We build light electric vehicles and sell them from a catalogue to restaurants, campus caterers and small shops. They now ask for a sidewalk delivery robot that takes meals and parcels the last kilometre without a driver.

1. Carry 20 kg in one closed bin of at least 35 litres.
2. Keep the goods locked until the customer's phone frees them. Staff must still get in if the electronics fail.
3. Stay within 950 mm long, 600 mm wide and 700 mm high. Weigh no more than 45 kg empty, so that two people can lift it into a van.
4. Travel at walking pace, 5 km/h, and work a 13-hour day of short trips and waits on one charge.
5. Turn round on a footpath 1.2 m wide.
6. Climb a 10 degree slope fully laden, and stand on it with the power off, wet or dry.
7. Cross dropped kerbs and paving lips of 20 mm without losing drive.
8. Find its own way among pedestrians by day and after dark, with a remote operator able to take over.
9. Let anyone beside it stop it at once, whatever its software is doing.
10. Let staff push a dead robot off a crossing, for at least 15 minutes.
11. Live outdoors in rain and full sun, from -10 to 40 °C.
12. Let service staff change a wheel or the battery with hand tools, without taking the body off.
13. We expect to sell 500 a year. That does not justify press tools for metal parts, and final assembly is done by two people with hand tools.

# The design

**What the pavement asks**

By the volumes of its pieces the robot comes to about 43 kg. With 20 kg of goods and some reserve I size it for 65 kg, or 638 N.

- Slope: 638 × sin 10° = 111 N. On a 95 mm wheel radius that is 10.5 Nm. Rolling drag of about 21 N brings it to 12.5 Nm.
- Speed: 5 km/h is 1.39 m/s, or 140 rpm.
- Worst knock: one wheel carries the whole robot, 640 N.

**Turning without scrubbing**

1. *Six driven wheels, steered by the speed difference of the two sides.* Steered front wheels on a 580 mm wheelbase at 35 degrees of lock turn on a radius of 580 / tan 35° = 830 mm, which is too wide for a 1.2 m path.

2. *Omni wheels at the four corners, plain tyres in the middle.* With six plain tyres the corners would scrub sideways: 4 × 106 N × 0.8 × 0.29 m = 98 Nm. The motors' rated 18 Nm gives only 18 / 0.095 × 0.226 = 43 Nm of yaw; they could turn it only in short bursts at peak torque. Rollers cut the sideways drag to about a tenth (an estimate, to be tested). Each omni wheel has eight large and eight small rollers, the small ones tucked into the hollow ends of the large ones. The middle tyres hold the line.

**Keeping the wheels on the ground**

3. *A free bogie on each side joins front and middle wheel.* It swings 15 degrees each way, so the two axles can differ by 290 × sin 15° = 75 mm. Six wheels on a rigid frame would leave some in the air on a lip.

4. *The rear wheels trail on sprung arms.* Bogies alone would let the chassis pitch, and fixed rear wheels would make it rock on four supports. A coil gives 0.2 Nm a degree; two cellular cushions at the stop raise that to 0.6 and damp it.

5. *Pivots.* Each bogie turns on a 20 mm stainless stub shaft in two 6004 bearings. At the end of its swing the raised wheel lies 145 × cos 15° + 73 × sin 15° = 159 mm from the pivot, so 640 N puts 640 × 159 / 50 = 2.0 kN on the stop. A 6 mm plate ties that stop to the cross member, so that the thin tray wall does not carry it alone.

**Drive and holding**

6. *Gearless hub motors.* Motors in the chassis would need chains or shafts out to swinging arms, each with a seal.
   - Omni: 8 kPa × 2π × 0.0338² × 0.036 m = 2 Nm rated.
   - Middle: 11 kPa × 2π × 0.0613² × 0.020 m = 5 Nm rated.
   - Together 4 × 2 + 2 × 5 = 18 Nm against 12.5 needed, at 180 rpm rated against 140.

7. *Spring-applied brakes in the middle wheels only.* Each must hold 5.3 Nm and is rated at 12. The brake is 93.5 mm across and the omni drum's bore is 73, so the corners have none.

**One tray as spine and electronics box**

8. *A folded tray of 2.28 mm aluminium 5052*, 336 mm wide, carries both cross members and holds the boards and battery. A separate frame under a separate box would repeat the same walls. Four slotted posts, two diagonal braces and two folded side frames carry the deck.

9. *Battery: 36 V × 38 Ah = 1368 Wh*, for 13 hours at an average of 58 W. Computer, cameras and modem take 25 + 6 + 3 = 34 W, so 24 W remains for driving, brakes and lamps, averaged over trips and waits. A pack of 21 Ah would be empty after 756 / 58 = 13.0 hours, and that only new and warm. With a fifth lost to cold, a fifth to age and 4 × 2 W for brakes in the corner wheels, the day takes 66 × 13 / 0.8² = 1341 Wh. The pack is 127 mm high, too much for the tray alone, so its hatch is a pan 57 mm deep. The pan clears the ground by 68 mm and its drain valve by 61. The pack leaves downward in it, and charges overnight in about 8 hours at 5 A.

10. *Stopping does not depend on software.* Two stop buttons lie in series, one at the tail and one between the headlights; with the tail's alone, someone ahead of the robot would have to reach across the lid. Either opens the drive relay, makes logic gates short all six windings, and cuts the brakes' supply. A key switch lifts the brakes of a dead robot from a separate primary pack: 42 V × 0.85 Ah = 36 Wh against 2 × 19 W. I count on half an hour, which leaves room for cold.

**Seeing and being seen**

11. *Six cameras:* two ahead, one tilted 30 degrees down at the kerb, two to the sides and one to the rear. A rotating scanner needs a clear view all round; the only such place is the lid, which opens. Headlights, tail lamps and amber markers serve after dark. An LTE modem carries the remote operator.

**Bin, lid and body**

12. *A formed ABS tub of about 42 litres* hangs from the deck. A servo turns a claw that draws the lid onto its seal and ends 1.5 mm past centre. A keyed lock at the rear pulls the same claw by cable.

13. *The lid's plastics sit on their aluminium frame on 1 mm of elastic adhesive.* Over half the frame's length, 316 mm, and 40 K, they grow about 316 × 67e-6 × 40 = 0.8 mm more than the metal.

14. *The body is four modules:* nose, tail and two sides, each a formed black shell with moulded skins bonded on. With a one-piece shell, one knock would scrap the whole body.

**Making it at 500 a year**

- Tray, deck, brackets: laser-cut and folded, two sheet thicknesses, one bend radius.
- Battery hatch: a wall folded from one strip, welded to a flat rim and a flat floor.
- Cross members: one extruded section for both, with screw ports in its corners.
- Arms: milled from 14 mm aluminium 6061. Shafts, axles and rims: turned.
- Rollers: 64 × 500 = 32,000 a year, polyurethane moulded on turned journals.
- Skins: injection-moulded, 2 mm, in ASA, or in polycarbonate for the window and tail lamps, each leaving its mould in one straight direction.
- Shells, lid, rim, tub, liner: vacuum formed, with 2.5 to 3 degrees of draft on the pans and trays.
- Bought: stators, magnet rings, brakes, bearings, battery, computer, cameras, servo, hinges, connectors.

**Leads**

Each 5 mm motor lead leaves through the hollow axle and plugs in outside the closed tray. The front and middle ones follow the bogie arm and hang in a loop near its pivot; the rear ones run freely to sockets in the rear wall. Three trunks leave the rear wall through glands.

**Order of assembly**

1. Tray, which comes with its nuts pressed in: gussets, crossbar, sockets, then the bogies' cross member, pivots and stops.
2. Boards, then the gasketed cover with computer and modem.
3. Posts, braces, side frames, then the deck, built aside.
4. Nose, tail and sides, then the tub.
5. Bogies, rear arms, springs.
6. Wheels, built on their axles. A slit in each arm passes the lead, so a wheel goes on and off with its plug.
7. Lid frame with liner, then the lid's skin, then the battery from below.

**Check against the brief**

One change called for below is not in the model yet: brakes in the corner wheels, with the larger release pack that they need.

1. Bin: met, about 42 litres. Payload of 20 kg: not shown until the sag and creep of the tub's floor, thinned by forming, are worked out for a hot day; leads run about 10 mm beneath it.
2. Locking: met on paper by the claw and its keyed release, whose 18 mm of pull covers the 16 that open the claw; the force to turn a dead servo with it, and opening by phone, are to be tested.
3. Size: met, 840 × 522 × 629 mm over rail, rear wheels, hub caps and lid. Mass: about 43 kg by the volumes of the pieces. Leads, drain hoses and the boards' components are not in that sum, so less than 2 kg is left to the limit; they are to be added up before release, and the robot weighed.
4. Speed: met, 180 rpm gives 6.4 km/h. 13 hours: met on paper as drawn, since a cold and aged pack still gives 1368 × 0.8² / 58 = 15.1 hours. With the corner brakes of point 6 it is 13.3, too close for an estimated 58 W, so the average over a day's trips and waits must be worked out; continuous laden driving would shorten it. To be tested.
5. Turning: met, the nose sweeps a circle of about 0.91 m.
6. Climbing: met. Standing: the braked tyres carry an estimated 195 N nose down, so they need a friction of 111 / 195 = 0.57. That holds dry, at about 0.8. **Missed in the wet**, where I expect about 7.5 degrees. The corner wheels must get smaller spring-applied brakes too, which will widen the hubs, with (600 − 522) / 2 = 39 mm a side to spare, and load the release pack. Still to be worked out are the brake's place in the hub and its mass, as brakes and pack together must stay within what leads, hoses and components leave of the last 2 kg. With all six held, 111 / (638 × cos 10°) = 0.18 is enough, but the robot must park in line with the slope, as the rollers run free sideways.
7. Lips: the bogies have the travel; a laden rear arm has only about 19 mm left for a lip of 20, or 12 when backing at rated torque, so no margin. Whether the chassis then lifts a driven wheel is to be worked out; if so, the arms need longer stop pockets. Climbing to be tested.
8. Finding its way by day and after dark, and the operator's takeover: to be tested.
9. Stop: met in the circuit, with a button at each end. Stopping distance to be tested. On a wet slope above about 7.5 degrees it slides on until the corner brakes are in.
10. Pushing: met on paper, about half an hour with two brakes to lift. Six at up to 19 W would empty the release pack in 36 / 114 = 0.32 hours, or 19 minutes, before any loss to cold, so with the corner brakes it must hold three times as much. Above roughly 3 km/h the motors brake themselves.
11. Weather: to be tested. The electronics box is gasketed, and computer, cameras and servo are sealed to IP67. How hot the closed body gets at 40 °C in full sun is still to be worked out.
12. Service: met. A wheel is four screws and a plug, with a lead keeper to slacken on the bogies; the battery is eight screws and its leads, from below with the robot raised on trestles, then four more screws to part it from its hatch.
13. Volume: met, no press tools for metal parts. Labour: missed in part. Bearings, stators and press-in nuts need a bench press, so hubs, arms and sheet parts come from their makers with these pressed in, at a higher price. The pivots still press together at final assembly, and whether that goes by hand is to be tried; the rest is hand tools. Assembly time to be tested.

Known weak spot: the rollers' polymer bushes carry an overhung load and will wear first. Their life must be worked out and tested before release; if it is short, they must get wider.

design.py (build123d, millimetres) builds the pieces and their assembly, and ends with product, the parts list, where each made piece names the folder of its shop programs. Its other words: bodies: what moves as one, the first standing still; joins: how the copies of a body hold; joints: a tree, each at 0 in the pose drawn; stops: copies that meet at the end of a range; loops: pins that close a linkage; rolls: how it runs on the floor; springs: their two ends; cables: drawn only; order: each copy with the way it comes from, and how far; show: about six seconds of the product at work; along: threaded on before the wire is fixed; bends: pressed aside as the other moves; carries: the load of its use; yearly: how many are made in a year; spec: the ratings, loads, sizes and flows of such a product; drives: what moves each axis; tools: tool points with their payload. Part 1 of 5:

FILE: design.py
"""Six-wheeled sidewalk delivery robot. Forward is -y, its left side is +x, the origin lies on the floor under the middle axle."""
import functools
import math
from bisect import bisect

from build123d import *


# ---------------------------------------------------------------- running gear
WHEEL_R, WHEEL_X, AXLE_STEP = 95, 226, 290
ARM_X, ARM_T, ARM_END_R, ARM_EDGE = 179, 14, 31, 1  # inner face, thickness, radius round an axle, chamfer
BOGIE_Y, BOGIE_Z = -AXLE_STEP / 2, 168
REAR_Y, REAR_Z = 205, 112.5  # pivot of the sprung rear arms, in the crossbar
SWING = 15  # of bogies and rear arms, each way
BOGIE_AXLE = (AXLE_STEP / 2, WHEEL_R - BOGIE_Z)
REAR_AXLE = (AXLE_STEP - REAR_Y, WHEEL_R - REAR_Z)
# Outlines are circles (y, z, radius) with a belt drawn round them; a negative radius is hollow.
BOGIE_OUTLINE = [(*BOGIE_AXLE, ARM_END_R), (0, -166, 200), (-BOGIE_AXLE[0], BOGIE_AXLE[1], ARM_END_R), (-28, -113, -80), (28, -113, -80)]
REAR_OUTLINE = [(*REAR_AXLE, ARM_END_R), (30, 36, 13), (0, 30, 29), (-30, 36, 13), (0, 0, 20), (22, -62, -42)]
REAR_WINDOW = (44, 16, 26)  # it lightens the rear arm: place and diameter
BOGIE_CAP_OUTLINE = [(60, 19, 4), (0, -140, 172), (-60, 19, 4), (-41, 4, -8), (0, 0, 32), (41, 4, -8)]
BOGIE_STOP, REAR_STOP = (50, 0), (42, 90)  # radius and angle of the stop from the pivot
STOP_D, STOP_DEPTH, STOP_STEM, STOP_SLEEVE, STOP_THREAD = 20, 10, 12, (10.5, 19.5), 13.5  # a pin with a soft sleeve, in a pocket of the arm
STOP_PLAY, STOP_PLATE_T, STOP_PLATE_END = 1.25, 6, 15  # room beside the sleeve; the plate that ties a bogie's stop to its cross member
STOP_ORING, STUB_COUNTERSINK = 7, 24  # bore of the O-ring in a pin's foot; the seat of the one that seals a stub shaft
# A cellular cushion on each side of a rear stop damps the arm, and takes it from the coil's 0.2 Nm a degree to 0.6:
# it stands at -1.5 degrees empty and +2.5 laden, the rated torque adds 4.5, and it bottoms at twice its laden load.
CUSHION, CUSHION_R, CUSHION_SLOT = (26, 12, 9), 2.5, 12.5
BUFFER_D, BUFFER_H, BUFFER_STUD = 20, 20, 10  # they centre the springs' ends
FLANGE_D, FLANGE_T, FLANGE_PCD, PILOT = 48, 7, 36, 3  # motor flange: four M6 on a 36 circle
FLANGE_CBORE, PERCH_CBORE = (11, 6), (10, 5)  # diameter and depth
LEAD_ANGLE, LEAD_W, LEAD_DEPTH, LEAD_L, LEAD_HOLE = 24, 7, 7, 112, 14  # the motor lead's groove in a leg
KEEPER_AT, KEEPER_REACH, KEEPER_W, KEEPER_THREAD = 85, 8, 9, 6  # it holds the lead in that groove
JACK_R, JACK_D = 20, 4  # holes to push the flange out
SLIT_W = 5.6  # right through an arm's foot: the lead slips in sideways, so a wheel goes on and off with its plug
PIVOT_D, PIVOT_OD, PIVOT_W = 20, 42, 12  # bearing 6004
PIVOT_SEAT = PIVOT_OD - 0.02  # press fit of its outer ring
PIVOT_SHOULDER, COLLAR_D, SHANK_L, SHANK_SCREW, STUB_BORE = 37, 24, 35, 18, 12
PIVOT_GAP, PIVOT_CLIP = 6, (19, 1.2)  # spacer between the two bearings; groove and thickness of the circlip DIN 471 20 x 1.2
BUSH_D, BUSH_L, BUSH_FLANGE, PIN_L, PIN_BORE = 18, (17, 20), 26, 64, 13  # rear pivot
PIN_COLLAR, PIN_NECK, RETAINER_T, RETAINER_PLAY = (27, 1.1, 4.1), 23, 7.5, 0.2  # the pin's collar (diameter, faces) is shut in behind a retainer
RETAINER_EDGE, RETAINER_EAR, STOP_SEAT = 6.5, 14, STOP_D - 0.04  # radii round its screws and round the stop pin, whose foot is pressed into it
CAP_T, CAP_FLOOR, CAP_SCREW_R, CAP_CBORE, CAP_NOTCH = 23, 1.8, 26.5, (7.5, 9), (24, 25, 5)
CAP_ANGLES = (30, 150, 270)
CAP_DOWEL_ANGLES, CAP_DOWEL_L, DOWEL_SLIP = (210, 330), 12, 4.02  # the dowels are tight in the arm and slide in the cap
BAR, BAR_PORT = 35, 12.5  # cross members: a square extrusion with a bore and four screw ports
SPRING_X, SPRING_Y, SPRING_OD, SPRING_WIRE, SPRING_COILS, SPRING_FREE = 148, 250, 30, 3.2, 9, 118
PERCH_Z, PERCH_T, PERCH_W, PERCH_L, PERCH_PITCH = 97, 12, 32, 47, 18

# ---------------------------------------------------------------- hub motors; z runs outward from the wheel's middle
AXLE_D, BEARING_OD, BEARING_W, BEARING_Z = 15, 32, 9, 11  # bearing 6002
# The outer rings turn under the load: both are pressed home (P7, still tight 75 K warmer), and so the bearings have C3 clearance. The standing inner rings slide on (g6).
BEARING_SEAT, AXLE_SEAT, HUB_FLATS = BEARING_OD - 0.03, AXLE_D - 0.01, 1.5  # the last is the depth of the flats that drive the brake disc
SEAL_D, SEAL_OD, SEAL_W = 17, 30, 7
FLANGE_Z = ARM_X + ARM_T - PILOT - WHEEL_X
AXLE_END, AXLE_BORE, LEAD_EXIT, CROSS_HOLE = 21, 7, -5, 6.8
AXLE_HOLLOW, COVER_RECESS = (9, 5), 24  # diameter and floor of the bore in the axle's outer end; the floor of the cover over it
LEAD_D, LEAD_BUSH = 5, (7.4, 3)  # the motor lead, and the rubber bushes that seal it in the axle
DOWEL_D, DOWEL_L, DOWEL_Z, SLEEVE_R = 4, 8, -6.5, 11  # it keys the stator's carrier to the axle
STACK_FIT, STACK_SHOULDER, STACK_KEYWAY, STACK_KEY_Z = 0.08, 49, (4.1, 2), -6  # the middle stack is tight to -40 C, and has a shoulder and a dowel in its keyway
CLIP_GROOVE, CLIP_T = 14.3, 1  # circlip DIN 471 15 x 1; it holds the carrier against the inner bearing, and the outer one floats 0.3 beyond it
BOSS_R, WEB_Z, OUTER_WEB = 19.5, (-2, 2), 2.5  # bearing bosses of the covers, web of the stators' carriers, wall of the outer covers
ORING, GROOVE_W, GROOVE_DEPTH, SPIGOT_L, SPIGOT_T = 1.5, 2, 1.2, 4, 3.5
BEARING_END = BEARING_Z + BEARING_W
# bore and outside of the turning ring, its half length, radius and face of the covers, inside of the inner one's web, screws
OMNI = dict(bore=36.5, outside=39.5, half=22.5, flange=49.5, face=27.5, web=24, screw_r=45, screws=4)
MIDDLE = dict(bore=66, outside=75, half=20, flange=77, face=25.5, web=22, screw_r=70.5, screws=6)
# bore and outside of the stack, its half length, half length over the coils, slots, magnets
OMNI_STATOR = dict(bore=20.5, outside=33.5, half=18, coil=22.5, slots=18, magnets=20)
MIDDLE_STATOR = dict(bore=47.5, outside=61, half=10, coil=15, slots=27, magnets=30)
AIR_GAP = 0.5
CARRIER_RIM, CARRIER_END, CARRIER_HOLES = 2.5, 9.7, (29, 20)  # wall of the middle carrier's rim, outer end of both, and the holes in the web (radius, diameter)
WIRE_WAY = (10, 3.5, 2)  # angle, width and depth of the groove that takes the wires along the omni stack's bore
BRAKE_R, BRAKE_T, BRAKE_SCREW_R = 46.75, 19, 42.5
FLUTE_W, FLUTE_FROM, FLUTE_DEPTH = 12, 36, 0.8  # on the middle wheel's inner cover
SPOKE_W, FIELD_R, FIELD_CORNER, SPANNER_HOLE = 22, 72.5, 6, (68, 4, 3)  # the fields between its spokes, each with a blind hole: radius, diameter, depth
OMNI_RING = 41  # the omni's inner cover is sunk inside this ring
DISC_T = 1.21

# ---------------------------------------------------------------- omni wheels and tyres
PAIRS, OMNI_PHASE = 8, 30
# angle and distance of a roller's axis, its two ends and its waist along that axis
LARGE = dict(angle=0, axis=68, start=-3, end=28, waist=12.5)
SMALL = dict(angle=22, axis=76, start=-1.5, end=28, waist=13.25)
WAIST_W, RIB_GAP, RIB_DEPTH = 7.4, 2.2, 2.5
JOURNAL_D, JOURNAL_WALL, JOURNAL_L = 10, 1.5, 16  # it bears 1.5 kN on an end rib
CLIP_BUSH, CLIP_BUSH_FLANGE, CLIP_BUSH_PLAY = (12, 5.2), (15, 0.6), 0.06  # a slit bush in each blade: outside and length between its two flanges; their diameter and thickness
COLLARS_D, COLLARS_GAP, COLLARS_T = 15, 6.6, 2  # they run on the bush's flanges, and keep the roller square to the blade
BLADE_T, SPIDER_DRAFT, SPIDER_RING, BOSS_ANGLE = 5, 0.6, 18, 33
TYRE_STRETCH = 1.6  # moulded so much under the rim's radius
TYRE_KEY_D, TYRE_KEY_DEPTH = 14, 6  # round ribs in the tyre's bore lie in grooves across the rim, and carry drive and brake
HUBCAP_R, HUBCAP_TOP, HUBCAP_T, PETALS, PETAL_ANGLE = 55, 35, 1.8, 5, 20
HUBCAP_CLIP_W, HUBCAP_CLIP_T, HUBCAP_SLIT, HUBCAP_BARB = 14, 1, 1.5, 0.8  # a clip under each spoke, slit free of the skirt
TYRE_W, TYRE_SHOULDER, TYRE_HOLES, TYRE_HOLE_R, TYRE_HOLE_D, SIPES = 55, 89.5, 40, 83.5, 5.5, 60

# ---------------------------------------------------------------- body
# Control net of the body's left half, one row for each height: z, y of the nose, y at x = 75 and 148, two corner points,
# half width in the wheel well, y of the well's rear step, half width behind it, two rear corner points.
HULL_ROWS = [
    (85, -275, -274, -272, (171, -268), (172, -248), 177, 150, 177, (175, 280), (172, 326)),
    (110, -286, -285, -283, (171, -278), (172, -257), 177, 150, 177, (175, 280), (172, 328)),
    (135, -297, -296, -293, (171, -287), (172, -266), 177, 150, 177, (175, 280), (172, 330)),
    (160, -308, -307, -304, (171, -297), (172, -275), 177, 150, 177, (175, 280), (172, 332)),
    (185, -320, -319, -315, (171, -308), (172, -285), 177, 150, 177, (175, 280), (172, 334)),
    (205, -329, -328, -324, (171, -316), (172, -292), 177, 150, 177, (175, 280), (172, 334)),
    (218, -335, -334, -329, (171, -321), (173, -296), 178, 155, 181, (179, 280), (175, 334)),
    (230, -340, -339, -334, (173, -325), (175, -298), 180, 165, 211, (206, 272), (192, 323)),
    (242, -345, -344, -338, (175, -327), (177, -299), 182, 168, 241, (233, 260), (206, 313)),
    (256, -350, -349, -340, (178, -328), (180, -299), 185, 156, 242, (235, 258), (208, 312)),
    (272, -355, -353, -342, (181, -327), (185, -296), 190, 137, 242, (235, 258), (208, 312)),
    (287, -358, -356, -344, (187, -324), (200, -290), 207, 118, 243, (236, 258), (208, 312)),
    (302, -360, -358, -345, (190, -321), (214, -283), 226, 100, 243, (237, 258), (208, 312)),
    (315, -361, -359, -345, (192, -319), (224, -276), 242, 88, 244, (237, 258), (208, 312)),
    (330, -362, -360, -345, (192, -319), (224, -276), 244, 88, 244, (237, 258), (208, 312)),
    (355, -362, -360, -345, (192, -319), (224, -276), 244, 88, 244, (237, 258), (208, 312)),
    (395, -362, -360, -345, (191, -318), (224, -275), 245, 88, 245, (237, 258), (208, 312)),
    (435, -360, -358, -344, (190, -317), (224, -274), 245, 88, 245, (237, 258), (207, 311)),
    (462, -360, -358, -344, (190, -317), (224, -274), 246, 88, 246, (236, 258), (207, 311)),
    (482, -364, -362, -346, (190, -319), (224, -275), 246, 88, 246, (236, 258), (206, 310)),
    (505, -386, -383, -362, (190, -327), (225, -278), 247, 88, 247, (235, 258), (206, 310)),
    (540, -418, -415, -391, (190, -345), (226, -287), 248, 88, 247, (234, 258), (205, 309)),
    (575, -449, -446, -422, (192, -371), (227, -302), 249, 88, 248, (233, 258), (204, 308)),
    (610, -480, -477, -453, (194, -397), (228, -317), 250, 88, 249, (232, 258), (203, 307)),
    (645, -511, -508, -484, (196, -423), (229, -332), 251, 88, 250, (231, 258), (202, 306)),
]
TAIL_Y = 340
SKIN_T, SHELL_T, BOND = 2.0, 2.5, 0.2  # moulded skins, the formed black shell under them, glue line
SHELL_DEPTH = SKIN_T + BOND
SKIRT_Z, DECK_Z = 147, 575  # lower edges of skirt and rim frame
FRONT_SEAM, REAR_SEAM, SHELL_SEAM, SEAM = -195, 275, 260, 0.5
PANEL_SEAM = (5.2, 450, 0.5)  # the front seam runs on up the side panel as a groove: near which u, from which height, depth
LOFT_STEP = 6
# Outlines of the skins, as corners (x or y, z, radius); those seen along y are given for the left half.
FACE_OUTLINE = [(90, 328, 900), (165, 337, 120), (209, 353, 34), (212, 410, 300), (203, 479, 26), (120, 480.5, 900)]
WINDOW_OUTLINE = [(160, 483, 4), (179, 571, 4)]
NOSE_OUTLINE = [(4, SKIRT_Z - 1.4, 0), (170, SKIRT_Z, 0), (260, SKIRT_Z, 0), (260, 327, 0), (228, 326, 60), (198, 308, 100), (150, 268, 160), (75, 244, 300)]
TAIL_SKIRT_OUTLINE = [(4, SKIRT_Z - 0.9, 0), (170, SKIRT_Z, 0), (260, SKIRT_Z, 0), (260, 252, 0), (200, 252, 60), (130, 275, 100)]
BROW_OUTLINE = [(-395, 574, 0), (-350, 470, 0), (-300, 426, 0), (-222, 487, 2), (-294, 560, 60), (-335, 571, 0), (-335, 574, 0)]
PANEL_OUTLINE = [(-332, DECK_Z - 0.6, 0), (-332, 572, 0), (-293, 562, 60), (-72, 356, 45), (305, 350, 25), (305, DECK_Z - 0.6, 0), (-16, DECK_Z, 0), (-24, DECK_Z, 0)]
SKIRT_OUTLINE = [(FRONT_SEAM + SEAM, 165, 0), (-163, 165, 4), (-163, 183, 8), (-80, 183, 8), (-80, 165, 4), (-58, 165, 8), (-58, SKIRT_Z, 0), (184, SKIRT_Z, 0), (184, 172, 8), (226, 172, 8),
                 (226, SKIRT_Z, 0), (REAR_SEAM - SEAM, SKIRT_Z, 0), (REAR_SEAM - SEAM, 252, 0), (208, 252, 20), (116, 330, 30), (FRONT_SEAM + SEAM, 327, 0)]
TAIL_LAMP_OUTLINE = [(176, 336, 2), (228, 279, 6), (268, 279, 4), (268, 336, 4)]
SKIRT_TABS, TAB_SIZE, TAB_SLIT = [(-172, 273), (-108, 282)], (28, 16), 1.5
SKIRT_SCREWS, SKIRT_CUP = [(-60, 190), (120, 162)], 9
# Locating pegs behind the skins, as (u round the body, z)
PEG_D, PEG_L, PEG_HOLE = 3, 4, 3.8
PEGS = dict(face=[(2, 410), (-2, 410)], window=[(1.7, 500), (-1.7, 500)], nose=[(1.6, 242), (-1.6, 242)], tail=[(13.4, 261), (14.6, 261)],
            brow=[(4.1, 478), (3.9, 540)], panel=[(6.3, 470), (9.35, 400)], skirt=[(6.6, 321), (9.05, 300)], lamp=[(10.6, 325), (10.9, 292)])
LAMP_X, LAMP_Z, LAMP_Y, LAMP_SIZE, LAMP_R, LAMP_T, LAMP_PITCH = 60, 420, -362, (54, 80), 14, 7, 67
LAMP_WALL, LAMP_BOSS, LAMP_LEAD, LAMP_PILOT = 1.8, 7, 14, 2.3
LAMP_FOAM, LAMP_GAP = 1.5, 1  # the lens's gasket, free and fitted
NOSE_STOP_Y, NOSE_STOP_Z, NOSE_STOP_PAD = -360.3, 442, (34, 3.3)  # the front stop button's seat, and the flat pad under it: diameter and thickness
TAIL_LED = (10.8, 310)
RIM_TOP, BAND_TOP, LID_GAP, LID_TOP = 589, 605, 0.5, 626
RIM_OUT, BAND_IN, BAND_FLANGE, LID_R = 3, 1.5, 11, 6
RAIL_END, RAIL_EDGES, RAIL_T = 5.5, (-1, 7), 2  # the clear rail round the nose, under the marker lamps: its ends (u), and how far its edges stand out
FLOOR_Z = DECK_Z + SHELL_T
MARKERS, MARKER_Z, MARKER_D = (1.34, 3.6, 5.3, 7.3, 12.6), 597, 8
LID_CROWN = (330, 480, 3)
TUB_Y, TUB_SIZE, TUB_R, TUB_DEPTH, TUB_DRAFT, TUB_T, TUB_FLANGE = -22, (360, 496), 45, 265, 3, 2.5, (396, 560)
WASHER_T = 1.6
SEAL_FOAM, SEAL_FITTED, SEAL_WIDE, LINER_T = 8, 5.5, 9, 2

# ---------------------------------------------------------------- chassis and what it carries
SHEET, THIN_SHEET, BEND_R = 2.28, 1.52, 2.5
TRAY_X, TRAY_Y, TRAY_Z, TRAY_TOP, TRAY_LIPS = 168, (-255, 218), 130, 215, (-303, 268)
POST, POST_X, POST_Y = 20, 105, (-290, 244)
GUSSET, GUSSET_W, GUSSET_SCREWS = (45, 56, 5), 30, (16, 47)  # an angle under each post: its legs and wall; its screws below the lip
BRACE, BRACE_END, BRACE_EDGE = (15, 2), 27, 9  # an angle from post to post; its screws lie so far from the posts' ends and from its own
BRACE_WASHER = (5.3, 15, 1.2)  # it bridges the post's slot under a brace's nut, which is tightened to 3 Nm: bore, outside, thickness
TRUSS_Y, TRUSS_KNEE, TRUSS_TOP_X, TRUSS_FEET, TRUSS_LEG, TRUSS_HEAD = -15, 210, 204, 155, 24, 70  # the side frames, which brace the deck fore and aft
TRUSS_SCREW_Z, TRUSS_SCREW_X, TRUSS_PITCH, TRUSS_FLANGE = 197, 193, 44, 10
# Cleats, bonded inside the panels: lean of the leg, its length, and the screw's distance from the wall
CLEATS, CLEAT_W, CLEAT_Z = dict(side=(1.5, 30, 20), tail=(0, 30, 20), brow=(41.6, 30, 40), nose=(-20.5, 42, 38)), 24, 556
SHELF_SCREWS, SHELF_FLANGE = [(50, 256), (-50, 256)], (90, 240)  # the shelf that holds the tail and keeps spray out; width and top of its flange
TUB_SCREW_X, HEAD_HOLES = 60, {4: 9, 6: 12}  # heads that bear on metal lie in these holes of the plastic above
FRAME_Z = DECK_Z - SHEET
COVER_Y, LIP_SCREW_X, LIP_SCREW_Y, LUG_X, LUG_Y = (-276, 239), (135, 0, -135), (-267, 230), 159, (-101, 64)
COVER_FOAM, COVER_GAP, GASKET_W, SPACER_D = 4.5, 3, 8, 8  # the cover's gasket, free and between its spacers
LUG_SIZE, LUG_THREAD, CORNER_BAR = (16, 30, 12), 7, 4.76
BATTERY_Y, BATTERY_SIZE, BATTERY_PITCH = -25, (270, 160, 127), (230, 120)
BAY_Y, BAY_SIZE, HATCH_EDGE, HATCH_DEPTH = -21, (276, 174, 8), (12, 21), 57  # the battery drops out through the floor; the hatch's screws and edge lie so far outside, and its pan hangs so far down
DUMP_AT, DUMP_SIZE, DUMP_PITCH, DUMP_FOOT = (118, 103), (50, 29, 16), (39.7, 21.4), 2  # aluminium-housed resistor
COMPUTER_Y, COMPUTER_SIZE, COMPUTER_PITCH = -60, (130, 105, 52), (110, 85)
MODEM_AT, MODEM_SIZE, SPEAKER_AT, UNIT_PITCH = (-115, 60), (60, 85, 22), (115, -200), 36
RESERVE_AT, RESERVE_SIZE = (115, 125), (38, 116, 33)  # the pack that lifts the brakes of a dead robot
BOARD_T, STANDOFF_H, STANDOFF_THREAD, BOARD_EDGE = 1.6, 8, 4, 4
DRIVER_SIZE, POWER_SIZE, LAMP_BOARD_SIZE = (56, 76), (124, 124), (46, 74)
DRIVERS = [(96, -209), (-96, -209), (93, 160), (-93, 160), (32, -209), (-32, -209)]  # in the wheels' order
POWER_AT = (0, 149)
MOTOR_PLUG, BUS_PLUG, SENSOR_PLUG, PLUG_H = (0, 27), (0, -29), (-24, -16), 9  # on a driver board
BATTERY_PLUG, AUX_PLUGS = (0, -50), ((-40, -14, 12), 40)  # on the power board: computer, lamps, rear panel
DRIVE_PLUGS = [(42, -50), (-42, -50), (51, -33), (-51, -33), (21, -50), (-21, -50)]
BRAKE_PLUGS, GAUGE_PLUG, DUMP_PLUG = [(-56, 28), (-56, 20)], (-31, -37), (42, 55)
VENT_AT, BILGE_AT, BILGE_HOLE = (-110, 102), (100, 60.5), 6  # a duckbill valve drains the hatch, the tray's lowest place
GLAND_D, GLAND_HOLE, GLAND_THREAD, GLAND_NUT = 12, 12.3, 6, 2.8  # M12 x 1.5
FLOOR_SOCKETS, WALL_SOCKET = [(s * 146, y) for y in (-190, -222) for s in (1, -1)], (72, 180)
# M15 hybrid motor connector, with an M16 x 1.5 panel thread whose flat clocks it in its hole
SOCKET_D, SOCKET_FLAT, SOCKET_BACK, SOCKET_PLAY, SOCKET_NUT, COUPLING_D, PLUG_D = 16, 7, 10, 0.15, (19, 3), 15, 19
MOTOR_PLUG_EXIT = (22, 20)  # the angled plug's mouth, from its axis and from the sheet
TRUNK_GLANDS = [(x, 188) for x in AUX_PLUGS[0]]  # in the rear wall, so that the cover lifts off freely
CROSSBAR_SCREWS = (137, 80)  # no board lies over their heads
CAMERA_SIZE, CAMERA_LENS_Z, CAMERA_PITCH = (30, 20, 24), 18, 20
FRONT_CAMERA, SIDE_CAMERA, REAR_CAMERA_Y, KERB_Y, KERB_TILT = (70, -392), (224, -80), 312, -382, 30
DECK_HOLES, DECK_HOLE_D = [(224, -30), (-224, -30), (-125, -372), (24, 280), (-24, 280), (0, 280)], 12  # grommets: side cameras, antenna, marker lamps, rear camera
DRAINS, DRAIN_D = [(s * x, y) for x, y in ((155, -330), (150, 295)) for s in (1, -1)], 10
ANTENNA_AT, ANTENNA_SIZE = (0, -412), (46, 15)  # under the plastic nose of the lid, ahead of all metal
LID_SENSOR_AT, MAGNET_Z = (40, -328), 588
RELEASE_EYE, SHEATH_Z, SHEATH_TAB, LOCK_TRAVEL = (-15.5, 6), 517, 18, 18  # the claw's eye for the release cable, the tab that stops its sheath, the pull of its lock
LATCH_Y, LATCH_Z, LATCH_OPEN, HOOK_Z, HORN_Z = -322, 552, 60, 586, 16.6
CLAW_SHANK, CLAW_TIP, STRIKER_W, PAST_CENTRE = (-15, -5), 17.5, 120, 1.5
SERVO_CASE, SERVO_MID, SERVO_PITCH, HORN_PITCH = (40.4, 20), -10.1, (49.5, 10), 14  # standard servo
HINGE_X, HINGE_Y, HINGE_Z, HINGE_L, HINGE_D, HINGE_SCREW_Y, LID_OPEN = 60, 351, 611, 60, 12, (304, 320), 90
LID_BOND, BEAD_W = 1, 7  # a bead of elastic adhesive on each primed face of the lid's frame lets the plastics grow and shrink on the aluminium
LID_FRAME_Z = LID_TOP - SHELL_T - LID_BOND - SHEET
STAY_Y, STAY_Z, STAY_L, STAY_W = 151, 600, 375, 18  # its eye on the lid, and its size
STAY_PIN, STAY_HOLE, STAY_PLAY = (8, 3, 9), 6.2, 0.2  # shoulder screw DIN 923 M6 x 3: shoulder, its length, length of thread
TRACK_SCREWS = [(219, y) for y in (5, 55, -224)]
REAR_FITTINGS = dict(stop=(520, 22), power=(450, 19), charge=(400, 16), release=(350, 19), lock=(300, 19))  # height and thread
CLINCH_HOLE, STANDOFF_HOLE, STUD_D, STUD_L = 5.4, 4.2, 4, 16
BLIND_NUTS = {3: (STANDOFF_HOLE, 6.35, 3.85, 8.5, 4.4), 4: (CLINCH_HOLE, 7.95, 5.2, 9.8, 6.2)}  # shank, flange, barrel, height, depth of thread
BONDED_SEALS, BONDED_T = {4: (4.5, 8), 5: (5.7, 10), 6: (6.7, 11)}, 1  # bore and outside
CLEAR = {3: 3.4, 4: 4.5, 5: 5.5, 6: 6.6, 8: 9}
PITCH = {3: 0.5, 4: 0.7, 5: 0.8, 6: 1, 8: 1.25}
TAP_DRILL = {3: 2.5, 4: 3.3, 5: 4.2, 6: 5, 8: 6.8}
ON = (Align.CENTER, Align.CENTER, Align.MIN)
UNDER = (Align.CENTER, Align.CENTER, Align.MAX)


# ---------------------------------------------------------------- sketches and features that many pieces share
def polar(r, degrees, centre=(0, 0)):
    return centre[0] + r * math.cos(math.radians(degrees)), centre[1] + r * math.sin(math.radians(degrees))


def grid(pitch, centre=(0, 0)):
    return [(centre[0] + i * pitch[0] / 2, centre[1] + j * pitch[1] / 2) for i in (1, -1) for j in (1, -1)]


def mirrored(half):
    return half + [(-x, *rest) for x, *rest in half[::-1]]


def corners(points, plane=Plane.XY):
    """A polygon of corners (a, b) or (a, b, radius)."""
    with BuildSketch() as sketch:
        Polygon(*[p[:2] for p in points], align=None)
        for a, b, *radius in points:
            if radius and radius[0]:
                fillet(sketch.vertices().sort_by_distance((a, b, 0))[0], radius[0])
    return plane * sketch.sketch


def belt(circles):
    """The outline that a belt makes round these circles, counter-clockwise."""
    normals = [math.degrees(math.atan2(b[1] - a[1], b[0] - a[0]) - math.acos((a[2] - b[2]) / math.dist(a[:2], b[:2]))) for a, b in zip(circles, circles[1:] + circles[:1])]
    with BuildSketch() as sketch:
        with BuildLine():
            for k, (a, b) in enumerate(zip(circles, circles[1:] + circles[:1])):
                start, end = normals[k - 1], normals[k]
                turn = (end - start) % 360 if a[2] > 0 else -((start - end) % 360)
                ThreePointArc(polar(a[2], start, a), polar(a[2], start + turn / 2, a), polar(a[2], end, a))
                Line(polar(a[2], end, a), polar(b[2], end, b))
        make_face()
    return sketch.sketch


def chamfered(points):
    """Corners (r, z), with each corner (r, z, size) replaced by its chamfer."""
    out = []
    for before, (r, z, *size), after in zip(points[-1:] + points, points, points[1:] + points[:1]):
        for other in (before, after) if size else ():
            share = size[0] / math.dist((r, z), other[:2])
            out.append((r + (other[0] - r) * share, z + (other[1] - z) * share))
        if not size:
            out.append((r, z))
    return out


def section(points):
    """Half the section of a round piece about z."""
    return corners(chamfered(points), Plane.XZ)


def ring(bore, outside, z0, z1):
    return section([(bore, z0), (outside, z0), (outside, z1), (bore, z1)])


def bent(points, thickness, plane):
    """The section of a bent sheet whose middle runs through these points."""
    with BuildSketch() as sketch:
        with BuildLine():
            FilletPolyline(*points, radius=BEND_R + thickness / 2)
        trace(line_width=thickness)
    return plane * sketch.sketch


def tapped(size, depth):
    """The room of a blind tapped hole under z = 0."""
    with BuildPart() as hole:
        Cylinder(size / 2, depth, align=UNDER)
        Cylinder(TAP_DRILL[size] / 2, depth + 3 * PITCH[size], align=UNDER)
    return hole.part


def at(origin, z=(0, 0, 1), x=None):
    """The place of something whose own z points this way."""
    return Plane(origin, x_dir=x, z_dir=z).location


# ---------------------------------------------------------------- the body's surface
def net_row(z, nose, cheek, temple, corner, shoulder, well, step, flank, hip, heel):
    plan = [(0, nose), (75, cheek), (148, temple), corner, shoulder, (well - 3, -225), (well, -100), (well, step - 60), (well, step - 20),
            (flank, step + 20), (flank - (flank - 177) / 30, step + 60), hip, heel, (135, TAIL_Y), (0, TAIL_Y)]
    return [(x, y, z) for x, y in plan + [(-x, y) for x, y in plan[-2:0:-1]]]


HULL_NET = [net_row(*row) for row in HULL_ROWS]
ROUND = len(HULL_NET[0])  # spans round the body


def blend(points, t):
    """Point and tangent of the uniform cubic B-spline on these control points."""
    k = math.floor(t)
    t -= k
    four = [points[(k + i) % len(points)] for i in (-1, 0, 1, 2)]
    weights = ((1 - t) ** 3 / 6, (3 * t ** 3 - 6 * t * t + 4) / 6, (-3 * t ** 3 + 3 * t * t + 3 * t + 1) / 6, t ** 3 / 6)
    rates = (-(1 - t) ** 2 / 2, (3 * t * t - 4 * t) / 2, (-3 * t * t + 2 * t + 1) / 2, t * t / 2)
    return [[sum(w * v for w, v in zip(ws, column)) for column in zip(*four)] for ws in (weights, rates)]


@functools.cache
def meridian(u):
    return [point + tangent for point, tangent in (blend(row, u) for row in HULL_NET)]


def hull(u, z, depth=0.0):
    """The point at height z that lies depth under the body's outside; u runs from the nose (0) along the left side to the tail (ROUND / 2)."""
    v = max(bisect([row[0] for row in HULL_ROWS], z) - 0.5, 1)
    for _ in range(12):
        (x, y, h, ux, uy, _), (vx, vy, vz, *_) = blend(meridian(u), v)
        normal = (uy * vz, -ux * vz, ux * vy - uy * vx)
        point = [p - depth * n / math.hypot(*normal) for p, n in zip((x, y, h), normal)]
        if abs(z - point[2]) < 1e-4:
            break
        v += (z - point[2]) / vz
    return point[0], point[1], z


def hull_line(u0, u1, z, depth):
    count = round((u1 - u0) * 3)
    return Edge.make_spline([Vector(hull(u0 + (u1 - u0) * k / count, z, depth)) for k in range(count + 1)], parameters=list(range(count + 1)))


def levels(z0, z1):
    count = math.ceil((z1 - z0) / LOFT_STEP)
    return [z0 + (z1 - z0) * k / count for k in range(count + 1)]


@functools.cache
def hull_wall(u0, u1, z0, z1, depth, thickness):
    """A stretch of the body's wall, lofted through level sections."""
    sections = []
    for z in levels(z0, z1):
        outer, inner = hull_line(u0, u1, z, depth), hull_line(u0, u1, z, depth + thickness)
        sections.append(Wire([outer, Edge.make_line(outer @ 1, inner @ 1), inner, Edge.make_line(inner @ 0, outer @ 0)]))
    return Solid.make_loft(sections)

# Each skin: the stretch of wall that it is cut from (u, z), the way that it goes on and leaves its mould, and its outline.
SKINS = dict(face=((-4.5, 4.5), (320, 488), -1, mirrored(FACE_OUTLINE)), window=((-3.5, 3.5), (476, 578), -1, mirrored(WINDOW_OUTLINE)),
             nose=((-6, 6), (141, 333), -1, mirrored(NOSE_OUTLINE)), tail=((10, 18), (141, 285), 1, mirrored(TAIL_SKIRT_OUTLINE)),
             brow=((1.5, 6), (420, 580), 0, BROW_OUTLINE), panel=((3, 12.5), (344, 580), 0, PANEL_OUTLINE),
             skirt=((4.5, 12), (141, 336), 0, SKIRT_OUTLINE), lamp=((9, 12), (272, 342), 0, TAIL_LAMP_OUTLINE))
REACH = 500
# How far along its way a skin begins, has its true outline, and ends; and the draft of its edges.
SPANS = dict(face=(260, 340, 380, 0.6), window=(330, 330, 460, 0), nose=(-FRONT_SEAM, -FRONT_SEAM, 375, 0.6), tail=(REAR_SEAM, REAR_SEAM, 350, 0.6),
             brow=(140, 205, 250, 0.6), panel=(180, 235, 260, 0.6), skirt=(160, 215, 255, 0.6), lamp=(210, 210, 255, 0))


def skin_way(name):
    return (0, SKINS[name][2], 0) if SKINS[name][2] else (1, 0, 0)


def skin_prism(name):
    """A skin's outline, drawn through the body along the way that it goes on."""
    start, true, end, draft = SPANS[name]
    outline = offset(corners(SKINS[name][3]), (true - start) * math.tan(math.radians(draft)), kind=Kind.INTERSECTION, mode=Mode.PRIVATE)
    plane = Plane.XZ if SKINS[name][2] else Plane.YZ
    with BuildPart() as prism:
        extrude(Pos(Vector(skin_way(name)) * start) * (plane * outline), amount=end - start, dir=skin_way(name), taper=draft)
        if name == "skirt":
            with BuildSketch(Plane.YZ):
                with Locations(*SKIRT_TABS):
                    Rectangle(*TAB_SIZE)
                    with Locations((0, TAB_SLIT)):
                        Rectangle(TAB_SIZE[0] - 2 * TAB_SLIT, TAB_SIZE[1], mode=Mode.SUBTRACT)
            extrude(amount=REACH, mode=Mode.SUBTRACT)
    return prism.part


def brow_edge():
    """What the window and the face band take from the brows, with a seam all round."""
    with BuildPart() as prism:
        for name in ("face", "window"):
            extrude(offset(corners(SKINS[name][3], Plane.XZ), SEAM), amount=REACH, dir=skin_way(name))
        (x0, z0, _), (x1, z1, _) = WINDOW_OUTLINE
        extrude(corners(mirrored([(x0, z0 - 10), (x0, z0 + 5), (x1 - 1, z1 - 5), (x1 - 1, z1 + 20)]), Plane.XZ), amount=REACH, dir=skin_way("window"))
    return prism.part


def peg_places(name):
    return [at(hull(u, z, SKIN_T / 2), skin_way(name)) for u, z in PEGS[name]]


def pegs(name):
    tip = -PEG_L - SKIN_T / 2
    with BuildPart() as peg:
        revolve(section([(0, tip), (PEG_D / 2 - 0.4, tip), (PEG_D / 2, tip + 1.5), (PEG_D / 2, 0), (0, 0)]), Axis.Z)
    with BuildPart() as row:
        with Locations(*peg_places(name)):
            add(peg.part)
    return row.part


@functools.cache
def skin(name):
    with BuildPart() as panel:
        add(hull_wall(*SKINS[name][0], *SKINS[name][1], 0, SKIN_T))
        add(skin_prism(name), mode=Mode.INTERSECT)
        if name == "brow":
            add(brow_edge(), mode=Mode.SUBTRACT)
        add(pegs(name))
    return panel.part


def other_hand(part):
    with BuildPart() as piece:
        add(part)
        mirror(about=Plane.YZ, mode=Mode.REPLACE)
    return piece.part


def lamp_places(y=LAMP_Y):
    return [at((s * LAMP_X, y, LAMP_Z), (0, -1, 0), (1, 0, 0)) for s in (1, -1)]


LAMP_SCREWS = [(0, LAMP_PITCH / 2), (0, -LAMP_PITCH / 2)]
NOSE_STOP = at((0, NOSE_STOP_Y, NOSE_STOP_Z), (0, -1, 0), (1, 0, 0))


def lamp_seats():
    """The frames and screw bosses that carry the headlights, drawn down into the face band."""
    with BuildPart() as seat:
        with BuildSketch():
            RectangleRounded(*LAMP_SIZE, LAMP_R)
        extrude(amount=-9, taper=-2)
        with BuildSketch():
            RectangleRounded(LAMP_SIZE[0] - 2 * LAMP_WALL, LAMP_SIZE[1] - 2 * LAMP_WALL, LAMP_R - LAMP_WALL)
        extrude(amount=-9, taper=1, mode=Mode.SUBTRACT)
        with Locations(*LAMP_SCREWS):
            Cylinder(LAMP_BOSS / 2, 9, align=UNDER)
    a, b, c = (Vector(hull(u, LAMP_Z + dz, depth)) for u, dz, depth in ((0.5, 0, 1), (1.05, -28, 1.2), (1.05, 28, 0.7)))
    with BuildPart() as seats:
        with Locations(lamp_places()[0]):
            add(seat.part)
        split(bisect_by=Plane(a, z_dir=(b - a).cross(c - a)))
        mirror(about=Plane.YZ)
    return seats.part


def lamp_holes():
    """Pilot holes for the headlights' screws, and ways for their leads."""
    with BuildPart() as holes:
        for place in lamp_places():
            with Locations(place):
                Cylinder(LAMP_LEAD / 2, 8, align=UNDER)
                with Locations(*LAMP_SCREWS):
                    Cylinder(LAMP_PILOT / 2, 8, align=UNDER)
    return holes.part


def make_face_band():
    with BuildPart() as band:
        add(skin("face"))
        add(lamp_seats())
        add(lamp_holes(), mode=Mode.SUBTRACT)
        with Locations(NOSE_STOP):
            Cylinder(NOSE_STOP_PAD[0] / 2, NOSE_STOP_PAD[1], align=UNDER)
            Cylinder(REAR_FITTINGS["stop"][1] / 2 + 0.25, 20, mode=Mode.SUBTRACT)
    return band.part


def make_brow_window():
    return skin("window")


def make_left_brow():
    return skin("brow")


def make_right_brow():
    return other_hand(skin("brow"))


def panel_seam():
    """A vee, drawn up the body's side."""
    u, bottom, depth = PANEL_SEAM
    with BuildPart() as groove:
        for z in (bottom, (bottom + DECK_Z) / 2, DECK_Z + 2):
            (x0, y0, _), (x1, y1, _) = hull(u - 0.1, z), hull(u + 0.1, z)
            x = x0 + (x1 - x0) * (FRONT_SEAM - y0) / (y1 - y0)
            with BuildSketch(Plane.XY.offset(z)):
                Polygon((x - depth, FRONT_SEAM), (x + depth, FRONT_SEAM - 2 * depth), (x + depth, FRONT_SEAM + 2 * depth), align=None)
        loft()
    return groove.part


@functools.cache
def make_left_side_panel():
    with BuildPart() as panel:
        add(skin("panel"))
        add(panel_seam(), mode=Mode.SUBTRACT)
    return panel.part


def make_right_side_panel():
    return other_hand(make_left_side_panel())


def make_left_tail_lens():
    return skin("lamp")


def make_right_tail_lens():
    return other_hand(skin("lamp"))


def make_nose_skirt():
    return skin("nose")


def make_tail_skirt():
    return skin("tail")


def skirt_places(s=1, x=TRAY_X):
    return [at((s * x, y, z), (s, 0, 0)) for y, z in SKIRT_SCREWS]


def skirt_cups(hollow):
    """The sunk screw seats that reach from the side skirt to the tray: their outside, or their hollow."""
    with BuildPart() as cups:
        with Locations(*skirt_places()):
            if hollow:
                Cylinder(CLEAR[4] / 2, SKIN_T, align=ON)
                with Locations((0, 0, SKIN_T)):
                    Cylinder(SKIRT_CUP / 2, 10, align=ON)
            else:
                Cylinder(SKIRT_CUP / 2 + SKIN_T, 8, align=ON)
    return cups.part


@functools.cache
def make_left_skirt():
    with BuildPart() as skirt:
        add(skin("skirt"))
        add(skirt_cups(False))
        add(skirt_cups(True), mode=Mode.SUBTRACT)
    return skirt.part


def make_right_skirt():
    return other_hand(make_left_skirt())


# The black shell is formed in four pieces: stretch of wall, limits along y, and lower and upper edge. A flank ends where its side panel has lapped it.
SHELLS = dict(mask=((-6, 6), (-REACH, FRONT_SEAM), 230, DECK_Z - BOND / 2), flank=((4.5, 12), (FRONT_SEAM + SEAM, SHELL_SEAM - SEAM), 246, 500),
              rear=((10, 18), (SHELL_SEAM, REACH), 198, DECK_Z - BOND / 2))


def shell_holes(name):
    """The holes drilled through a shell: (a point in the wall, the way out, diameter)."""
    middle = SHELL_DEPTH + SHELL_T / 2
    skins = dict(mask=("face", "window", "nose", "brow"), flank=("panel", "skirt", "lamp"), rear=("tail",))[name]
    holes = [(tuple(Vector(hull(u, z, SKIN_T / 2)) - Vector(skin_way(s)) * (middle - SKIN_T / 2)), skin_way(s), PEG_HOLE) for s in skins for u, z in PEGS[s]]
    front = (0, -1, 0)
    if name == "mask":
        holes += [((-x, y, z), (-1, 0, 0), d) for (x, y, z), way, d in holes if way[0]]
        holes += [((s * LAMP_X, -356, LAMP_Z + dz), front, d) for s in (1, -1) for dz, d in ((0, LAMP_LEAD), (LAMP_PITCH / 2, LAMP_PILOT), (-LAMP_PITCH / 2, LAMP_PILOT))]
        holes += [((s * FRONT_CAMERA[0], -422, FRAME_Z - CAMERA_LENS_Z), front, 25) for s in (1, -1)] + [((0, -406, 533), front, 25), ((0, NOSE_STOP_Y, NOSE_STOP_Z), front, NOSE_STOP_PAD[0] + 2)]
    if name == "flank":
        holes += [(tail_led(1), (1, 0, 0), MARKER_D + 0.1)]
    if name == "rear":
        holes += [((0, TAIL_Y - middle, z), (0, 1, 0), d + 0.5) for z, d in REAR_FITTINGS.values()]
    return holes


def tail_led(s):
    x, y, z = hull(*TAIL_LED, SHELL_DEPTH + SHELL_T / 2)
    return s * x, y, z


@functools.cache
def shell(name):
    y0, y1 = SHELLS[name][1]
    with BuildPart() as wall:
        add(hull_wall(*SHELLS[name][0], *SHELLS[name][2:], SHELL_DEPTH, SHELL_T))
        with Locations((0, (y0 + y1) / 2, 0)):
            Box(2 * REACH, y1 - y0, 2 * REACH, align=ON, mode=Mode.INTERSECT)
        add([at(point, way) * Solid.make_cylinder(d / 2, 2 * (d + 6), Plane.XY.offset(-d - 6)) for point, way, d in shell_holes(name)], mode=Mode.SUBTRACT)
    return wall.part


def make_mask():
    return shell("mask")


def make_left_flank():
    return shell("flank")


def make_right_flank():
    return other_hand(shell("flank"))


def make_rear_panel():
    return shell("rear")


def cleat(kind):
    """Its foot lies under z = 0 and runs along +x from the wall; its leg hangs along the wall."""
    (lean, leg, reach), t = CLEATS[kind], SHEET / 2
    corner = (t * math.tan(math.radians(lean)) + t / math.cos(math.radians(lean)), -t)
    with BuildPart() as angle:
        extrude(bent([(reach + 8, -t), corner, polar(leg, lean - 90, corner)], SHEET, Plane.XZ), amount=CLEAT_W / 2, both=True)
        with Locations((reach, 0)):
            Hole(CLINCH_HOLE / 2, SHEET)
    return angle.part


def make_side_cleat():
    return cleat("side")


def make_tail_cleat():
    return cleat("tail")


def make_brow_cleat():
    return cleat("brow")


def make_nose_cleat():
    return cleat("nose")


def cleat_places(kind, u, z, depth, seat):
    """Left and right: the leg's middle lies at this place of the body, and the foot on the level of the seat."""
    p, along = Vector(hull(u, z, depth)), Vector(hull(u + 0.05, z, depth)) - Vector(hull(u - 0.05, z, depth))
    out = Vector(along.Y, -along.X).normalized()
    x, y, _ = p + out * (seat - z) * math.tan(math.radians(abs(CLEATS[kind][0])))
    return [at((s * x, y, seat), (0, 0, math.copysign(1, seat - z)), (-s * out.X, -out.Y, 0)) for s in (1, -1)]


SHELL_INSIDE = SHELL_DEPTH + SHELL_T
SIDE_CLEATS = [place for u in (5.7, 9.35) for place in cleat_places("side", u, CLEAT_Z, SHELL_DEPTH, FRAME_Z)]
TAIL_CLEATS = cleat_places("tail", 13.15, CLEAT_Z, SHELL_INSIDE + 1.5 * BOND, FRAME_Z)
BROW_CLEATS, NOSE_CLEATS = cleat_places("brow", 0.5, CLEAT_Z, SHELL_INSIDE + BOND, FRAME_Z), cleat_places("nose", 0.65, 243, SHELL_INSIDE + 2 * BOND, TRAY_TOP)
CLEAT_NUTS = [place * at((CLEATS[kind][2], 0, -SHEET), (0, 0, -1)) for kind, places in (("side", SIDE_CLEATS), ("tail", TAIL_CLEATS), ("brow", BROW_CLEATS), ("nose", NOSE_CLEATS)) for place in places]
CLEAT_SCREWS, NOSE_SCREWS = ([(round(nut.position.X, 3), round(nut.position.Y, 3)) for nut in nuts] for nuts in (CLEAT_NUTS[:-2], CLEAT_NUTS[-2:]))


def make_tail_shelf():  # the notch passes the trunks, the large holes the drain hoses
    (width, top), t, wall = SHELF_FLANGE, THIN_SHEET / 2, TAIL_Y - SHELL_INSIDE - BOND
    with BuildPart() as shelf:
        with BuildSketch(Plane.XY.offset(TRAY_TOP)):
            add(corners(mirrored([(16, 290, 4), (16, 244, 3), (84, 244, 3), (84, 262, 3), (168, 262, 3), (164, 316, 16), (140, wall - 6, 20)])))
            add(discs([(*p, CLINCH_HOLE) for p in SHELF_SCREWS] + [(*p, DRAIN_D + 2) for p in DRAINS[2:]]), mode=Mode.SUBTRACT)
        extrude(amount=THIN_SHEET, dir=(0, 0, 1))
        extrude(bent([(wall - 8, TRAY_TOP + t), (wall - t, TRAY_TOP + t), (wall - t, top)], THIN_SHEET, Plane.YZ), amount=width / 2, both=True)
    return shelf.part


# ---------------------------------------------------------------- rim, lid and bin
@functools.cache
def rim_point(u):
    """A point of the body's top edge, and the way out from it."""
    (x, y, _), (a, b, _), (c, d, _) = hull(u, DECK_Z), hull(u - 0.01, DECK_Z), hull(u + 0.01, DECK_Z)
    return Vector(x, y), Vector(d - b, a - c).normalized()

def rim_line(out, z):
    points = [rim_point(ROUND / 2 + k / 2) for k in range(2 * ROUND)]
    return Wire([Edge.make_spline([p + n * out + Vector(0, 0, z) for p, n in points], periodic=True, parameters=list(range(2 * ROUND + 1)))])


# Formed pans on that outline: height of the free edge and of the flat, how far the edge stands out, corner radius.
PANS = dict(rim=(RIM_TOP, DECK_Z, RIM_OUT, 4), band=(FLOOR_Z + BOND / 2, BAND_TOP - BOND, -BAND_IN, 4), lid=(BAND_TOP + LID_GAP, LID_TOP, RIM_OUT - 1, LID_R))
PAN_DRAFT = 2.5


def pan(name, depth=0, past=0, ease=0):
    """The solid that lies depth inside a pan's outside; past draws it on beyond the free edge, and ease rounds its corner further."""
    edge, flat, out, radius = PANS[name]
    radius += ease
    way, slope = math.copysign(1, flat - edge), math.tan(math.radians(PAN_DRAFT))
    centre = (out - slope * (abs(flat - edge) - radius) - radius, flat - way * radius)
    arc = [(centre[0] + (radius - depth) * math.cos(math.radians(a)), centre[1] + way * (radius - depth) * math.sin(math.radians(a))) for a in range(0, 91, 15)]
    return Solid.make_loft([rim_line(out - depth + slope * past, edge - way * past), *(rim_line(*p) for p in arc)], ruled=True)


def camera_screws(place):
    return [tuple((place * Pos(s * CAMERA_PITCH / 2, 0)).position)[:2] for s in (1, -1)]


FRONT_CAMERAS = [at((s * FRONT_CAMERA[0], FRONT_CAMERA[1], FRAME_Z), (0, 0, -1), (-1, 0, 0)) for s in (1, -1)]
SIDE_CAMERAS = [at((s * SIDE_CAMERA[0], SIDE_CAMERA[1], FLOOR_Z), x=(0, s, 0)) for s in (1, -1)]
REAR_CAMERA = at((0, REAR_CAMERA_Y, FLOOR_Z), x=(-1, 0, 0))
KERB_SLOPE = Pos(0, KERB_Y, FRAME_Z - SHEET / 2) * Rot(KERB_TILT, 0, 0) * Pos(0, -15, 0)
KERB_CAMERA = KERB_SLOPE * at((0, 0, -SHEET / 2), (0, 0, -1), (-1, 0, 0))
KERB_SCREWS = [(s * 9, KERB_Y + 10) for s in (1, -1)]
LATCH_SCREWS = [(-HORN_Z - 15, LATCH_Y + SERVO_MID + s * 18) for s in (1, -1)]
POSTS = [(s * POST_X, y) for y in POST_Y for s in (1, -1)]
HINGES = [s * HINGE_X for s in (1, -1)]
FIXED_SCREWS = [(x - HINGE_L / 4, y) for x in HINGES for y in HINGE_SCREW_Y]
LID_STUDS = [(x + HINGE_L / 4, y) for x in HINGES for y in HINGE_SCREW_Y]
TUB_SCREWS = [(s * TUB_SCREW_X, y) for y in POST_Y for s in (1, -1)]
TRUSS_SCREWS = [(s * TRUSS_SCREW_X, TRUSS_Y + k * TRUSS_PITCH / 2) for s in (1, -1) for k in (1, -1)]
CLAW_SLOT = ((SHEET / 2, LATCH_Y - 23), (9, 40))
DECK_OPENING = (TUB_SIZE[0] + 6, TUB_SIZE[1] + 6, TUB_R + 3)


def deck_holes(nut_hole):
    """Holes that the rim frame and the top frame under it share: (x, y, diameter)."""
    cameras = [p for place in FRONT_CAMERAS + [REAR_CAMERA] for p in camera_screws(place)]
    return [(*p, CLEAR[3]) for p in cameras] + [(*p, CLEAR[4]) for p in KERB_SCREWS + LATCH_SCREWS + CLEAT_SCREWS] + [(*p, nut_hole) for p in FIXED_SCREWS + TRACK_SCREWS + TUB_SCREWS]


RIM_HOLES = (deck_holes(CLEAR[4]) + [(*p, CLEAR[3]) for place in SIDE_CAMERAS for p in camera_screws(place)] + [(*p, DECK_HOLE_D) for p in DECK_HOLES] + [(*p, DRAIN_D + 0.1) for p in DRAINS]
             + [(*p, HEAD_HOLES[6]) for p in POSTS] + [(*p, HEAD_HOLES[4]) for p in TRUSS_SCREWS])
TUB_HOLES = [(*p, HEAD_HOLES[6]) for p in POSTS] + [(*p, CLEAR[4]) for p in TUB_SCREWS]


def discs(holes):
    with BuildSketch() as sketch:
        for x, y, d in holes:
            with Locations((x, y)):
                Circle(d / 2)
    return sketch.sketch


def deck_openings():
    with BuildSketch() as sketch:
        with Locations((0, TUB_Y)):
            RectangleRounded(*DECK_OPENING)
        with Locations(*[(x, LIP_SCREW_Y[1] - 3) for x in LIP_SCREW_X]):  # a straight driver reaches the cover's rear screws
            SlotCenterToCenter(6, 14, rotation=90)
        with Locations(CLAW_SLOT[0]):
            SlotOverall(*CLAW_SLOT[1][::-1], rotation=90)
    return sketch.sketch


def make_rim_frame():
    with BuildPart() as rim:
        add(pan("rim"))
        add(pan("rim", SHELL_T, 1), mode=Mode.SUBTRACT)
        with BuildSketch(Plane.XY.offset(DECK_Z - 1)):
            add(deck_openings())
            add(discs(RIM_HOLES))
        extrude(amount=SHELL_T + 2, mode=Mode.SUBTRACT)
    return rim.part


def marker_places():
    out = -BAND_IN - (MARKER_Z - FLOOR_Z) * math.tan(math.radians(PAN_DRAFT))
    points = [rim_point(s * u) for u in MARKERS for s in (1, -1)]
    return [at(p + n * out + Vector(0, 0, MARKER_Z), n) for p, n in points]


def make_light_band():
    with BuildPart() as band:
        add(pan("band"))
        add(pan("band", SHELL_T, 1), mode=Mode.SUBTRACT)
        extrude(Face(rim_line(-BAND_FLANGE, BAND_TOP + 1)), amount=SHELL_T + 2, dir=(0, 0, -1), mode=Mode.SUBTRACT)
        with Locations(*marker_places()):
            Cylinder(MARKER_D / 2 + 0.05, 8, mode=Mode.SUBTRACT)
    return band.part


def make_rim_rail():
    steps = round(8 * RAIL_END)
    edges = [[p + n * out for p, n in (rim_point(RAIL_END * (2 * k / steps - 1)) for k in range(steps + 1))] for out in RAIL_EDGES]
    with BuildPart() as rail:
        with BuildSketch():
            with BuildLine():
                for edge in edges:
                    for k in range(0, steps, 2):
                        ThreePointArc(*edge[k:k + 3])
                for k in (0, -1):
                    Line(edges[0][k], edges[1][k])
            make_face()
        extrude(amount=RAIL_T, dir=(0, 0, 1))
    return rail.part


def crown(drop):
    """The raised middle that stiffens the lid."""
    with BuildPart() as raised:
        for z, shrink in ((-1, -10), (LID_CROWN[2], 40)):
            with BuildSketch(Plane.XY.offset(LID_TOP + z - drop)):
                with Locations((0, TUB_Y)):
                    RectangleRounded(LID_CROWN[0] - shrink, LID_CROWN[1] - shrink, 70 - shrink / 2)
        loft()
    return raised.part


HINGE_NOTCH = (HINGE_L + 8, HINGE_Y - 21, 4)  # width, front edge, corner radius


def hinge_notches():
    with BuildSketch() as sketch:
        with Locations(*[(x, HINGE_NOTCH[1] + 10) for x in HINGES]):
            RectangleRounded(HINGE_NOTCH[0], 20, HINGE_NOTCH[2])
    return sketch.sketch


def make_lid():
    with BuildPart() as lid:
        add(pan("lid"))
        add(crown(0))
        add(pan("lid", SHELL_T, 1), mode=Mode.SUBTRACT)
        add(crown(SHELL_T), mode=Mode.SUBTRACT)
        with BuildSketch(Plane.XY.offset(BAND_TOP)):
            add(hinge_notches())
        extrude(amount=30, mode=Mode.SUBTRACT)
    return lid.part


def basin(size, top, depth, radius, foot, inset):
    """The drafted block of a formed tray, inset from its outside."""
    with BuildPart() as block:
        with BuildSketch(Plane.XY.offset(top)):
            with Locations((0, TUB_Y)):
                RectangleRounded(size[0] - 2 * inset, size[1] - 2 * inset, radius - inset)
        extrude(amount=inset - depth, taper=TUB_DRAFT)
        fillet(block.edges().group_by(Axis.Z)[0], foot - inset)
    return block.part


TUB = dict(size=TUB_SIZE, top=FLOOR_Z + TUB_T, depth=TUB_DEPTH, radius=TUB_R, foot=25)
LINER = dict(size=(TUB_FLANGE[0] - 14, TUB_SIZE[1] + 28), top=LID_FRAME_Z - LID_BOND, depth=LID_FRAME_Z - LID_BOND - TUB["top"] - SEAL_FITTED, radius=TUB_R + 10, foot=4)


def tray(shape, wall):
    with BuildPart() as formed:
        add(basin(**shape, inset=0))
        with Locations((0, TUB_Y, shape["top"])):
            Box(*TUB_FLANGE, wall, align=UNDER)
        fillet(formed.faces().filter_by(Plane.XY).sort_by(Axis.Z)[1].inner_wires()[0].edges(), 0.8 * wall)
        add(basin(**shape, inset=wall), mode=Mode.SUBTRACT)
    return formed.part


def make_cargo_tub():
    with BuildPart() as tub:
        add(tray(TUB, TUB_T))
        extrude(Plane.XY.offset(TUB["top"]) * discs(TUB_HOLES), amount=-TUB_T, mode=Mode.SUBTRACT)
    return tub.part


def make_lid_liner():
    return tray(LINER, LINER_T)


SEAL_INSIDE = (TUB_SIZE[0] - 4, TUB_SIZE[1] - 4, TUB_R - 2)
SEAL_OUTSIDE = (SEAL_INSIDE[0] + 2 * SEAL_WIDE, SEAL_INSIDE[1] + 2 * SEAL_WIDE, SEAL_INSIDE[2] + SEAL_WIDE)


def make_lid_seal():  # soft foam, so that the lid shuts with some 50 N
    with BuildPart() as seal:
        with BuildSketch():
            RectangleRounded(*SEAL_OUTSIDE)
            RectangleRounded(*SEAL_INSIDE, mode=Mode.SUBTRACT)
        extrude(amount=SEAL_FOAM)
    return seal.part


STRIKER_Y = LATCH_Y - PAST_CENTRE
# From the inside outward lie the lid's tab, the stay and its track, each given by its inner face.
TAB_X = TUB_FLANGE[0] / 2 + BEND_R + 0.2
STAY_X, TRACK_X = (TAB_X + k * (SHEET + STAY_PIN[1]) / 2 for k in (1, 2))
# With the lid open: where the stay's eye has gone, and the end of the slot that its foot has run to.
OPEN_EYE = polar(math.dist((STAY_Y, STAY_Z), (HINGE_Y, HINGE_Z)), math.degrees(math.atan2(STAY_Z - HINGE_Z, STAY_Y - HINGE_Y)) - LID_OPEN, (HINGE_Y, HINGE_Z))
STAY_RISE = math.degrees(math.asin((OPEN_EYE[1] - STAY_Z) / STAY_L))
FOOT_Y = (STAY_Y - STAY_L, OPEN_EYE[0] - polar(STAY_L, STAY_RISE)[0])


LID_WINDOWS = [(0, 288, 52), (125, 274, 34), (-125, 274, 34)]  # they lighten its frame
LID_FRAME_R = 10


def lid_frame_outline():
    x, front, rear = TUB_FLANGE[0] / 2, TUB_Y - TUB_FLANGE[1] / 2, TUB_Y + TUB_FLANGE[1] / 2
    return corners(mirrored([(x, front, LID_FRAME_R), (x, rear, LID_FRAME_R), (95, HINGE_NOTCH[1] - 1, LID_FRAME_R)]))


def bead(outline):
    """Adhesive, laid along the inside of an outline and pressed flat."""
    with BuildPart() as adhesive:
        with BuildSketch():
            add(outline)
            offset(amount=-BEAD_W, mode=Mode.SUBTRACT)
        extrude(amount=LID_BOND)
    return adhesive.part


def make_lid_bead():
    return bead(lid_frame_outline())


def make_liner_bead():
    return bead(Pos(0, TUB_Y) * RectangleRounded(*TUB_FLANGE, LID_FRAME_R))
